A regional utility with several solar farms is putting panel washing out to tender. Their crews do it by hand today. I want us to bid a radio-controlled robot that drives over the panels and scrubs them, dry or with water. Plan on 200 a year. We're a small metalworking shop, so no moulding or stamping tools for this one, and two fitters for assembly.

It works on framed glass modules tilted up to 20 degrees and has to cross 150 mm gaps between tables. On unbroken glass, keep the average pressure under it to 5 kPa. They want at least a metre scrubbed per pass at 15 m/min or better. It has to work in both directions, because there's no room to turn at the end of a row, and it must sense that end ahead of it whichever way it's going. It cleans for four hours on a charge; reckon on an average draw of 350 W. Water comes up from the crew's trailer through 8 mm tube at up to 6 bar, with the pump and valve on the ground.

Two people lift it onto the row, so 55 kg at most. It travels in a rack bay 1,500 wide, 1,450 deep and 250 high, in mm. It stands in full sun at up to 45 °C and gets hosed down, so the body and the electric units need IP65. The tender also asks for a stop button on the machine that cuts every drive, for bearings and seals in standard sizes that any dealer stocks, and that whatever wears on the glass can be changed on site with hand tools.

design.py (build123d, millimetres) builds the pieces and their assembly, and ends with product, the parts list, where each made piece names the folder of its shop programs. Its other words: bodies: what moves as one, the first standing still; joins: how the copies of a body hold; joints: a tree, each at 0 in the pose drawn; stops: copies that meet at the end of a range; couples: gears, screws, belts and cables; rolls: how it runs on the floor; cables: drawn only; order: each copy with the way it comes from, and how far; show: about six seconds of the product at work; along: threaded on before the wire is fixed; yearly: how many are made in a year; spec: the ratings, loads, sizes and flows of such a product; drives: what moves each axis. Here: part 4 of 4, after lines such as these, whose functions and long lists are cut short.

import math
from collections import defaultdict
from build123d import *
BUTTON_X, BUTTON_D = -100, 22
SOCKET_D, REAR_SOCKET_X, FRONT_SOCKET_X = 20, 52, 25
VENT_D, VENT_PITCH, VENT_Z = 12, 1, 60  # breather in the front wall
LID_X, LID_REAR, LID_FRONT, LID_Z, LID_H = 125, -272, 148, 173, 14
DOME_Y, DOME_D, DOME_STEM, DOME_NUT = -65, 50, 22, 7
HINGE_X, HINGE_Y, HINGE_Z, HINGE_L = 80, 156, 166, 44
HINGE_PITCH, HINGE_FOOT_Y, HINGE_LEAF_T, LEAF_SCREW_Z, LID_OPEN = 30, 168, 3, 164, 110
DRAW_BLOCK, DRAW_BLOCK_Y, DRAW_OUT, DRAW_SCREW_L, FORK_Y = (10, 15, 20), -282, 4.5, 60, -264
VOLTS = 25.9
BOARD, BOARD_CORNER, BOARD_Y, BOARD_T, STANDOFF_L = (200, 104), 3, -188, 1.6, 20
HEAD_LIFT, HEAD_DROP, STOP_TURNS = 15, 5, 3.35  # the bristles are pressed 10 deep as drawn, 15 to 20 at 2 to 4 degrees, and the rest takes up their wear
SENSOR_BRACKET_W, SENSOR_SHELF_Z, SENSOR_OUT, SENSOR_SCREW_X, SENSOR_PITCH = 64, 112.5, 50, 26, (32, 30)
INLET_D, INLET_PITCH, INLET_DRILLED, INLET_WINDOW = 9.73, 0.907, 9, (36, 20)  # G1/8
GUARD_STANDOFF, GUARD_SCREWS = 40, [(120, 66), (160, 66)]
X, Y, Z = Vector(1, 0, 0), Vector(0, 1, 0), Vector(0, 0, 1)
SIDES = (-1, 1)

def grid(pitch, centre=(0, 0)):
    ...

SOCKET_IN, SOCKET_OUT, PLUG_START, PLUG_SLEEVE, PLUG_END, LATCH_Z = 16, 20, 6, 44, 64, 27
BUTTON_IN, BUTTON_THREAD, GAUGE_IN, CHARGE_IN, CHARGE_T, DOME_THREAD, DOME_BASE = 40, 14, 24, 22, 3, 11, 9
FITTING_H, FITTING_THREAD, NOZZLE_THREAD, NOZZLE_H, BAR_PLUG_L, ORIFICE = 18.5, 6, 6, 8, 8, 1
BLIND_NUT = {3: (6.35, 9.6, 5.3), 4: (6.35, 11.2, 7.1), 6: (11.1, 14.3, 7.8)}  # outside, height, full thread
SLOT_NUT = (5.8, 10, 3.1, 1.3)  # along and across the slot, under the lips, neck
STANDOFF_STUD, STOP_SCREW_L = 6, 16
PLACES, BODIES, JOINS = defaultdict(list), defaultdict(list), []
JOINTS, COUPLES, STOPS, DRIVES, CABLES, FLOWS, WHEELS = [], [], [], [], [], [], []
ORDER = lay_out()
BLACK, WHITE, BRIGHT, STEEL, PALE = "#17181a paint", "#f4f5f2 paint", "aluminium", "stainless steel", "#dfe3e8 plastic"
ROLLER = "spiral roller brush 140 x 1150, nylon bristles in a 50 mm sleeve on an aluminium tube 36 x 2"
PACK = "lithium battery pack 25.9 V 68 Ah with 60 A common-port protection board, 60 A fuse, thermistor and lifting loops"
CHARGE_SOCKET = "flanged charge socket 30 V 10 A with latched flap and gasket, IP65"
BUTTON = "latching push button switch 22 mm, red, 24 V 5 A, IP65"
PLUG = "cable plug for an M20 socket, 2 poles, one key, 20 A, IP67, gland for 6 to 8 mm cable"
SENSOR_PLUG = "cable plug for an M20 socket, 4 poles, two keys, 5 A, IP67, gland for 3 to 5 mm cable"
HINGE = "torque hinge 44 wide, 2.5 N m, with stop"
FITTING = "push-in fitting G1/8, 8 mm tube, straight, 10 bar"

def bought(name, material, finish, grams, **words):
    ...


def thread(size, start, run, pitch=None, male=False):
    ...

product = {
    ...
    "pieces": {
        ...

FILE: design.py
        "Roller core": bought(ROLLER, "PP", "dark grey plastic", 990),
        "Roller bristles": bought(ROLLER, "nylon bristles", "black plastic", 480, flexible=True),
        "Shaft seal": bought("rotary shaft seal 25 x 35 x 7, type AS, nbr, stainless spring", "rubber", "black rubber", 10),
        "Housing O-ring": {"bought": "ORING 42x1.5"},
        "Battery": bought(PACK, "lithium cells in shrink sleeve", "blue plastic", 8400),
        "Battery loop": bought(PACK, "polyester webbing", "black plastic", 6),
        "Battery plug": bought("XT60 battery plug, 30 A and 60 A at its peak", "PA6", "yellow plastic", 4),
        "Radio receiver": bought("radio receiver 2.4 GHz 5 V", "ABS", "black plastic", 15),
        "Lamp dome": bought("LED signal lamp dome 24 V 1 W with 2.4 GHz aerial, M22 x 1.5, with gasket, IP65", "PC", "white plastic", 40, threads=[thread(DOME_STEM, (0, 0, 0), -Z * DOME_THREAD, 1.5, True)]),
        "Dome nut": bought("panel nut M22 x 1.5", "PA6", "black plastic", 2, threads=[thread(DOME_STEM, (0, 0, 0), Z * DOME_NUT, 1.5)]),
        "Stop button": bought(BUTTON, "PA6 and brass", "black plastic", 28, threads=[thread(BUTTON_D, (0, 0, 0), -Z * BUTTON_THREAD, 1, True)]),
        "Stop button cap": bought(BUTTON, "PC", "red plastic", 3),
        "Button nut": bought("panel nut M22 x 1", "brass", "nickel", 5, threads=[thread(BUTTON_D, (0, 0, 0), Z * 4, 1)]),
        "Battery gauge": bought("snap-in battery gauge display 24 V with gasket, IP65", "ABS", "black plastic", 18),
        "Charge socket": bought(CHARGE_SOCKET, "PA6", "black plastic", 30),
        "Charge socket latch": bought(CHARGE_SOCKET, "aluminium", BRIGHT, 4),
        "Charge flap screw": bought(CHARGE_SOCKET, "stainless steel 304", STEEL, 0.13),
        "Socket": bought("panel socket M20, 2 poles, one key, 20 A, IP67", "PA6", "yellow plastic", 18, threads=[thread(SOCKET_D, (0, 0, 0), -Z * SOCKET_IN, 1.5, True)]),
        "Sensor socket": bought("panel socket M20, 4 poles, two keys, 5 A, IP67", "PA6", "yellow plastic", 16, threads=[thread(SOCKET_D, (0, 0, 0), -Z * SOCKET_IN, 1.5, True)]),
        "Socket nut": bought("panel nut M20 x 1.5", "PA6", "black plastic", 2, threads=[thread(SOCKET_D, (0, 0, 0), Z * 5, 1.5)]),
        "Dust cap": bought("dust cap with strap for an M20 socket", "rubber", "yellow plastic", 4, flexible=True),
        "Plug": bought(PLUG, "PA6", "yellow plastic", 22),
        "Plug gland": bought(PLUG, "PA6", "black plastic", 6),
        "Plug latch": bought(PLUG, "zinc", "nickel", 3),
        "Sensor plug": bought(SENSOR_PLUG, "PA6", "yellow plastic", 20),
        "Sensor plug gland": bought(SENSOR_PLUG, "PA6", "black plastic", 6),
        "Sensor plug latch": bought(SENSOR_PLUG, "zinc", "nickel", 3),
        "Vent": bought("screw-in membrane breather M12 x 1 with O-ring, IP68", "PA6", "black plastic", 2, threads=[thread(VENT_D, (0, 0, 0), -Z * 7, VENT_PITCH, True)]),
        "Edge sensor": bought("ultrasonic distance sensor 5 V, IP67, with brass inserts", "ABS", "black plastic", 35, threads=[thread(3, (*p, 0), -Z * 7) for p in grid(SENSOR_PITCH)]),
        "Lid hinge base": bought(HINGE, "zinc", "black paint", 32),
        "Lid hinge leaf": bought(HINGE, "zinc", "black paint", 19, threads=[thread(3, (s * HINGE_PITCH / 2, LID_FRONT - HINGE_Y, LEAF_SCREW_Z - HINGE_Z), Y * HINGE_LEAF_T) for s in SIDES]),
        "Lid catch": bought("magnetic catch 46 x 14, 2 kg", "ABS and ferrite", "black plastic", 14),
        "Lid strike": bought("self-adhesive strike plate 40 x 12", "mild steel", "zinc steel", 4.4),
        "Handle": bought("bridge handle, holes 120 apart, for M5", "PA6-GF30", "#f0cf12 plastic", 55),
        "Hinge pin": bought("clevis pin ISO2341 B 10 x 20, 3.2 mm cross hole, stainless", "stainless steel 304", STEEL, 20),
        "Hinge pin ring": bought("ring cotter 22 x 1.5, stainless", "stainless spring steel", STEEL, 1),
        "Water fitting": bought(FITTING, "brass", "nickel", 16, threads=[thread(INLET_D, (0, 0, 0), -Z * FITTING_THREAD, INLET_PITCH, True)]),
        "Water fitting collar": bought(FITTING, "acetal", "#1f5fe0 plastic", 0.5),
        "Nozzle": bought("flat fan nozzle M6, 110 degrees", "stainless steel 303", STEEL, 3, threads=[thread(6, (0, 0, 0), -Z * NOZZLE_THREAD, male=True)]),
        "Bar plug": bought("taper screw plug DIN906 M8x1, stainless, hexagon socket 4", "stainless steel 304", STEEL, 2.5, threads=[thread(8, (0, 0, 0), -Z * BAR_PLUG_L, 1, True)]),
        "Lead grommet": bought("rubber grommet for a 6.5 mm hole, 6.5 x 3.5, 1.5 mm panel", "rubber", "black rubber", 0.5, flexible=True),
        "Motor lead grommet": bought("rubber grommet for a 10 mm hole, 10 x 7, 1.5 mm panel", "rubber", "black rubber", 0.6, flexible=True),
        "Cable clip": bought("nylon P-clip 7 mm, 12 wide, M5, black", "PA6", "black plastic", 0.8),
        "Sensor lead clip": bought("nylon P-clip 3.5 mm, 12 wide, M5, black", "PA6", "black plastic", 0.6),
        "Wire saddle": bought("self-adhesive wire saddle 38 x 11", "PA6", "white plastic", 2),
        "Blind nut M3": bought("blind self-clinching nut M3, closed end, stainless", "stainless steel 303", STEEL, 2, threads=[thread(3, (0, 0, -1), Z * BLIND_NUT[3][2])]),
        "Blind nut M4": bought("blind self-clinching nut M4, closed end, stainless", "stainless steel 303", STEEL, 2.2, threads=[thread(4, (0, 0, -1), Z * BLIND_NUT[4][2])]),
        "Blind nut M6": bought("blind self-clinching nut M6, closed end, stainless", "stainless steel 303", STEEL, 9, threads=[thread(6, (0, 0, -1), Z * BLIND_NUT[6][2])]),
        "Slot nut": bought("hammer nut for profile 20, slot 6, M5, steel", "mild steel", "zinc steel", 1, threads=[thread(5, (0, 0, SLOT_NUT[3]), -Z * (SLOT_NUT[2] + SLOT_NUT[3]))]),
        "Board standoff": bought("brass hexagon pillar M4, 20 long, tapped through", "brass", "brass", 5.6, threads=[thread(4, (0, 0, 0), Z * STANDOFF_L)]),
        "Guard standoff": bought("male-female hexagon standoff M4 x 40 + 6, 7 across flats, brass", "brass", "nickel", 14, threads=[thread(4, (0, 0, 0), -Z * STANDOFF_STUD, male=True), thread(4, (0, 0, GUARD_STANDOFF), -Z * 10)]),
        "Circlip 20": bought("shaft circlip DIN 471 20 x 1.2, groove 19 x 1.3", "stainless spring steel", STEEL, 1.3),
        "Circlip 12": bought("shaft circlip DIN 471 12 x 1, groove 11.5 x 1.1", "stainless spring steel", STEEL, 0.5),
        "Key 5x20": bought("parallel key DIN6885 A 5 x 5 x 20, stainless", "stainless steel 316", STEEL, 3.7),
        "Key 5x40": bought("parallel key DIN6885 A 5 x 5 x 40, steel C45", "steel C45", "steel", 7.6),
        "Key 6x40": bought("parallel key DIN6885 A 6 x 6 x 40, steel C45", "steel C45", "steel", 11),
        "Washer M4x12": bought("large washer ISO7093 M4, 12 x 1", "stainless steel 304", STEEL, 0.8),
        "Washer M5": {"bought": "ISO7089 M5", "finish": STEEL},
        "Bearing 6004 inner ring": {"bought": "BEARING 6004"},
        "Bearing 6004 outer ring": {"bought": "BEARING 6004"},
        "Bearing 6001 inner ring": {"bought": "BEARING 6001"},
        "Bearing 6001 outer ring": {"bought": "BEARING 6001"},
        "Bearing 6902 inner ring": {"bought": "BEARING 6902"},
        "Bearing 6902 outer ring": {"bought": "BEARING 6902"},
        "Cap screw M4x20": {"bought": "ISO4762 M4x20", "finish": STEEL},
        "Cap screw M5x6": {"bought": "ISO4762 M5x6", "finish": STEEL},
        "Cap screw M5x12": {"bought": "ISO4762 M5x12", "finish": STEEL},
        "Cap screw M5x20": {"bought": "ISO4762 M5x20", "finish": STEEL},
        "Cap screw M5x25": {"bought": "ISO4762 M5x25", "finish": STEEL},
        "Cap screw M5x45": {"bought": "ISO4762 M5x45", "finish": STEEL},
        "Button screw M3x5": {"bought": "ISO7380 M3x5", "finish": STEEL},
        "Button screw M3x8": {"bought": "ISO7380 M3x8", "finish": STEEL},
        "Button screw M3x10": {"bought": "ISO7380 M3x10", "finish": STEEL},
        "Button screw M4x8": {"bought": "ISO7380 M4x8", "finish": STEEL},
        "Button screw M4x10": {"bought": "ISO7380 M4x10", "finish": STEEL},
        "Button screw M4x12": {"bought": "ISO7380 M4x12", "finish": STEEL},
        "Button screw M5x6": {"bought": "ISO7380 M5x6", "finish": STEEL},
        "Button screw M5x8": {"bought": "ISO7380 M5x8", "finish": STEEL},
        "Button screw M5x12": {"bought": "ISO7380 M5x12", "finish": STEEL},
        "Button screw M6x14": {"bought": "ISO7380 M6x14", "finish": STEEL},
        "Button screw M6x16": {"bought": "ISO7380 M6x16", "finish": STEEL},
        "Countersunk screw M6x20": {"bought": "ISO10642 M6x20", "finish": STEEL},
        "Hexagon screw M5x16": {"bought": "ISO4017 M5x16", "finish": STEEL},
        "Stop screw": {"bought": "ISO4017 M6x16", "finish": STEEL},
        "Tension screw": {"bought": "ISO4017 M6x45", "finish": STEEL},
        "Draw screw": bought("socket cap screw M4 x 60, stainless, threaded to the head, with polyamide locking coat to DIN 267-28", "stainless steel 304", STEEL, 6.5,
                             threads=[thread(4, (0, 0, 0), -Z * DRAW_SCREW_L, male=True)]),
        "Set screw M5x8": {"bought": "ISO4026 M5x8", "finish": STEEL},
        "Set screw M6x10": {"bought": "ISO4026 M6x10", "finish": STEEL},
        "Thin nut M6": {"bought": "ISO4035 M6", "finish": STEEL},
        "Lock nut M5": {"bought": "ISO7040 M5", "finish": STEEL},
        "Clinch nut M4": {"bought": "CLINCH M4"},
        "Clinch nut M5": {"bought": "CLINCH M5"},
        "Stud M4x10": {"bought": "STUD M4x10"},
        "Stud M5x15": {"bought": "STUD M5x15"},
    },
    "bodies": dict(BODIES),
    "joins": JOINS,
    "joints": JOINTS,
    "stops": STOPS,
    "couples": COUPLES,
    "drives": DRIVES,
    "rolls": {"along": [0, 1, 0], "wheels": WHEELS},  # the wheels roll on the belts, which grip the glass; it steers by running them at two speeds
    # Supply rails
    #   +BAT  25.9 V, 26 A at the motors' rating and 54 A at all their peaks: the pack with its 60 A protection board and fuse, by two 6 mm2 leads and XT60 plugs
    #   +LEFT, +RIGHT  25.9 V, 13 A and 27 A each: behind a 40 A relay each, whose coils the stop button and the processor both have to feed; precharged from +24V
    #   one branch for each motor: from +LEFT (left track, rear brush) or +RIGHT (right track, front brush) through a 15 A blade fuse
    #   +24V  25.9 V, 1 A: from +BAT through a 1.1 A fuse and the stop button; relay coils, gauge, lamp and converter
    #   +5V   5 V, 1 A: TSR 1-2450 converter; processor, receiver, encoders and edge sensors
    #   +CHARGE  29.4 V, 8 A: from the charge socket, by a 6 mm cable and XT30 plug, through blocking diodes and a 10 A blade fuse to +BAT; the socket's contacts are dead without a charger
    # Loads and inputs
    #   every branch has a 2 mOhm shunt with an INA301, which cuts each pulse short at the motor's peak current; the freewheel diodes return ahead of the shunt,
    #   so the processor reads the motor's own current, and stops it after 3 s above its rating or 0.5 s at its limit
    #   track motors, 5.8 A each and 12 A at their peak: a MOSFET bridge with gate driver and 47 nF from gate to source of each upper switch, XT30 plug, 6 mm cable;
    #   the worms hold, so there are no brakes
    #   track encoders: two processor inputs each, XH plug, 4 mm cable
    #   brush motors, 7.2 A each and 15 A at their peak: a MOSFET with gate driver and a 15 A freewheel diode, XT30 plug, 6 mm cable to a 2-pole 20 A socket, 7 mm cable along the head
    #   edge sensors: a ping output and an echo input each, XH plug, 4 mm cable to a 4-pole socket, 3.5 mm cable through the hood's conduit
    #   stop button: in series with +24V, XH plug, 4 mm cable; gauge and lamp: XH plugs, 3 mm cables
    #   receiver: serial input, XH plug, 3 mm cable, with a 2 mm aerial lead to the dome
    "cables": CABLES,
    "order": ORDER,
    "show": [{"move": {"front head": HEAD_LIFT, "rear head": HEAD_LIFT}, "seconds": 0.8},
             {"move": {"front head": 0, "rear head": 0}, "seconds": 0.8},
             {"move": {"roll": 400, "front brush motor": 1800, "rear brush motor": 1800}, "seconds": 2.2, "steady": True},
             {"move": {"roll": 0, "front brush motor": 3600, "rear brush motor": 3600}, "seconds": 2.2, "steady": True}],
    "spec": {"size": [1346, 1302, 206], "volts": VOLTS, "flows": FLOWS,
             "watts": 350, "run_hours": 4,  # while it cleans; all four motors at their rating draw 680 W
             "ip": 65,  # of the hull and the electric units; the chains run in drained cases, and the rollers open
             "loads": [{"on": "Handle-1", "newtons": 250, "way": [0, 0, 1]}, *[{"joint": drive["joint"], "newton_metres": drive["peak"]} for drive in DRIVES[1:3]]],
             "grams": 50500},
}
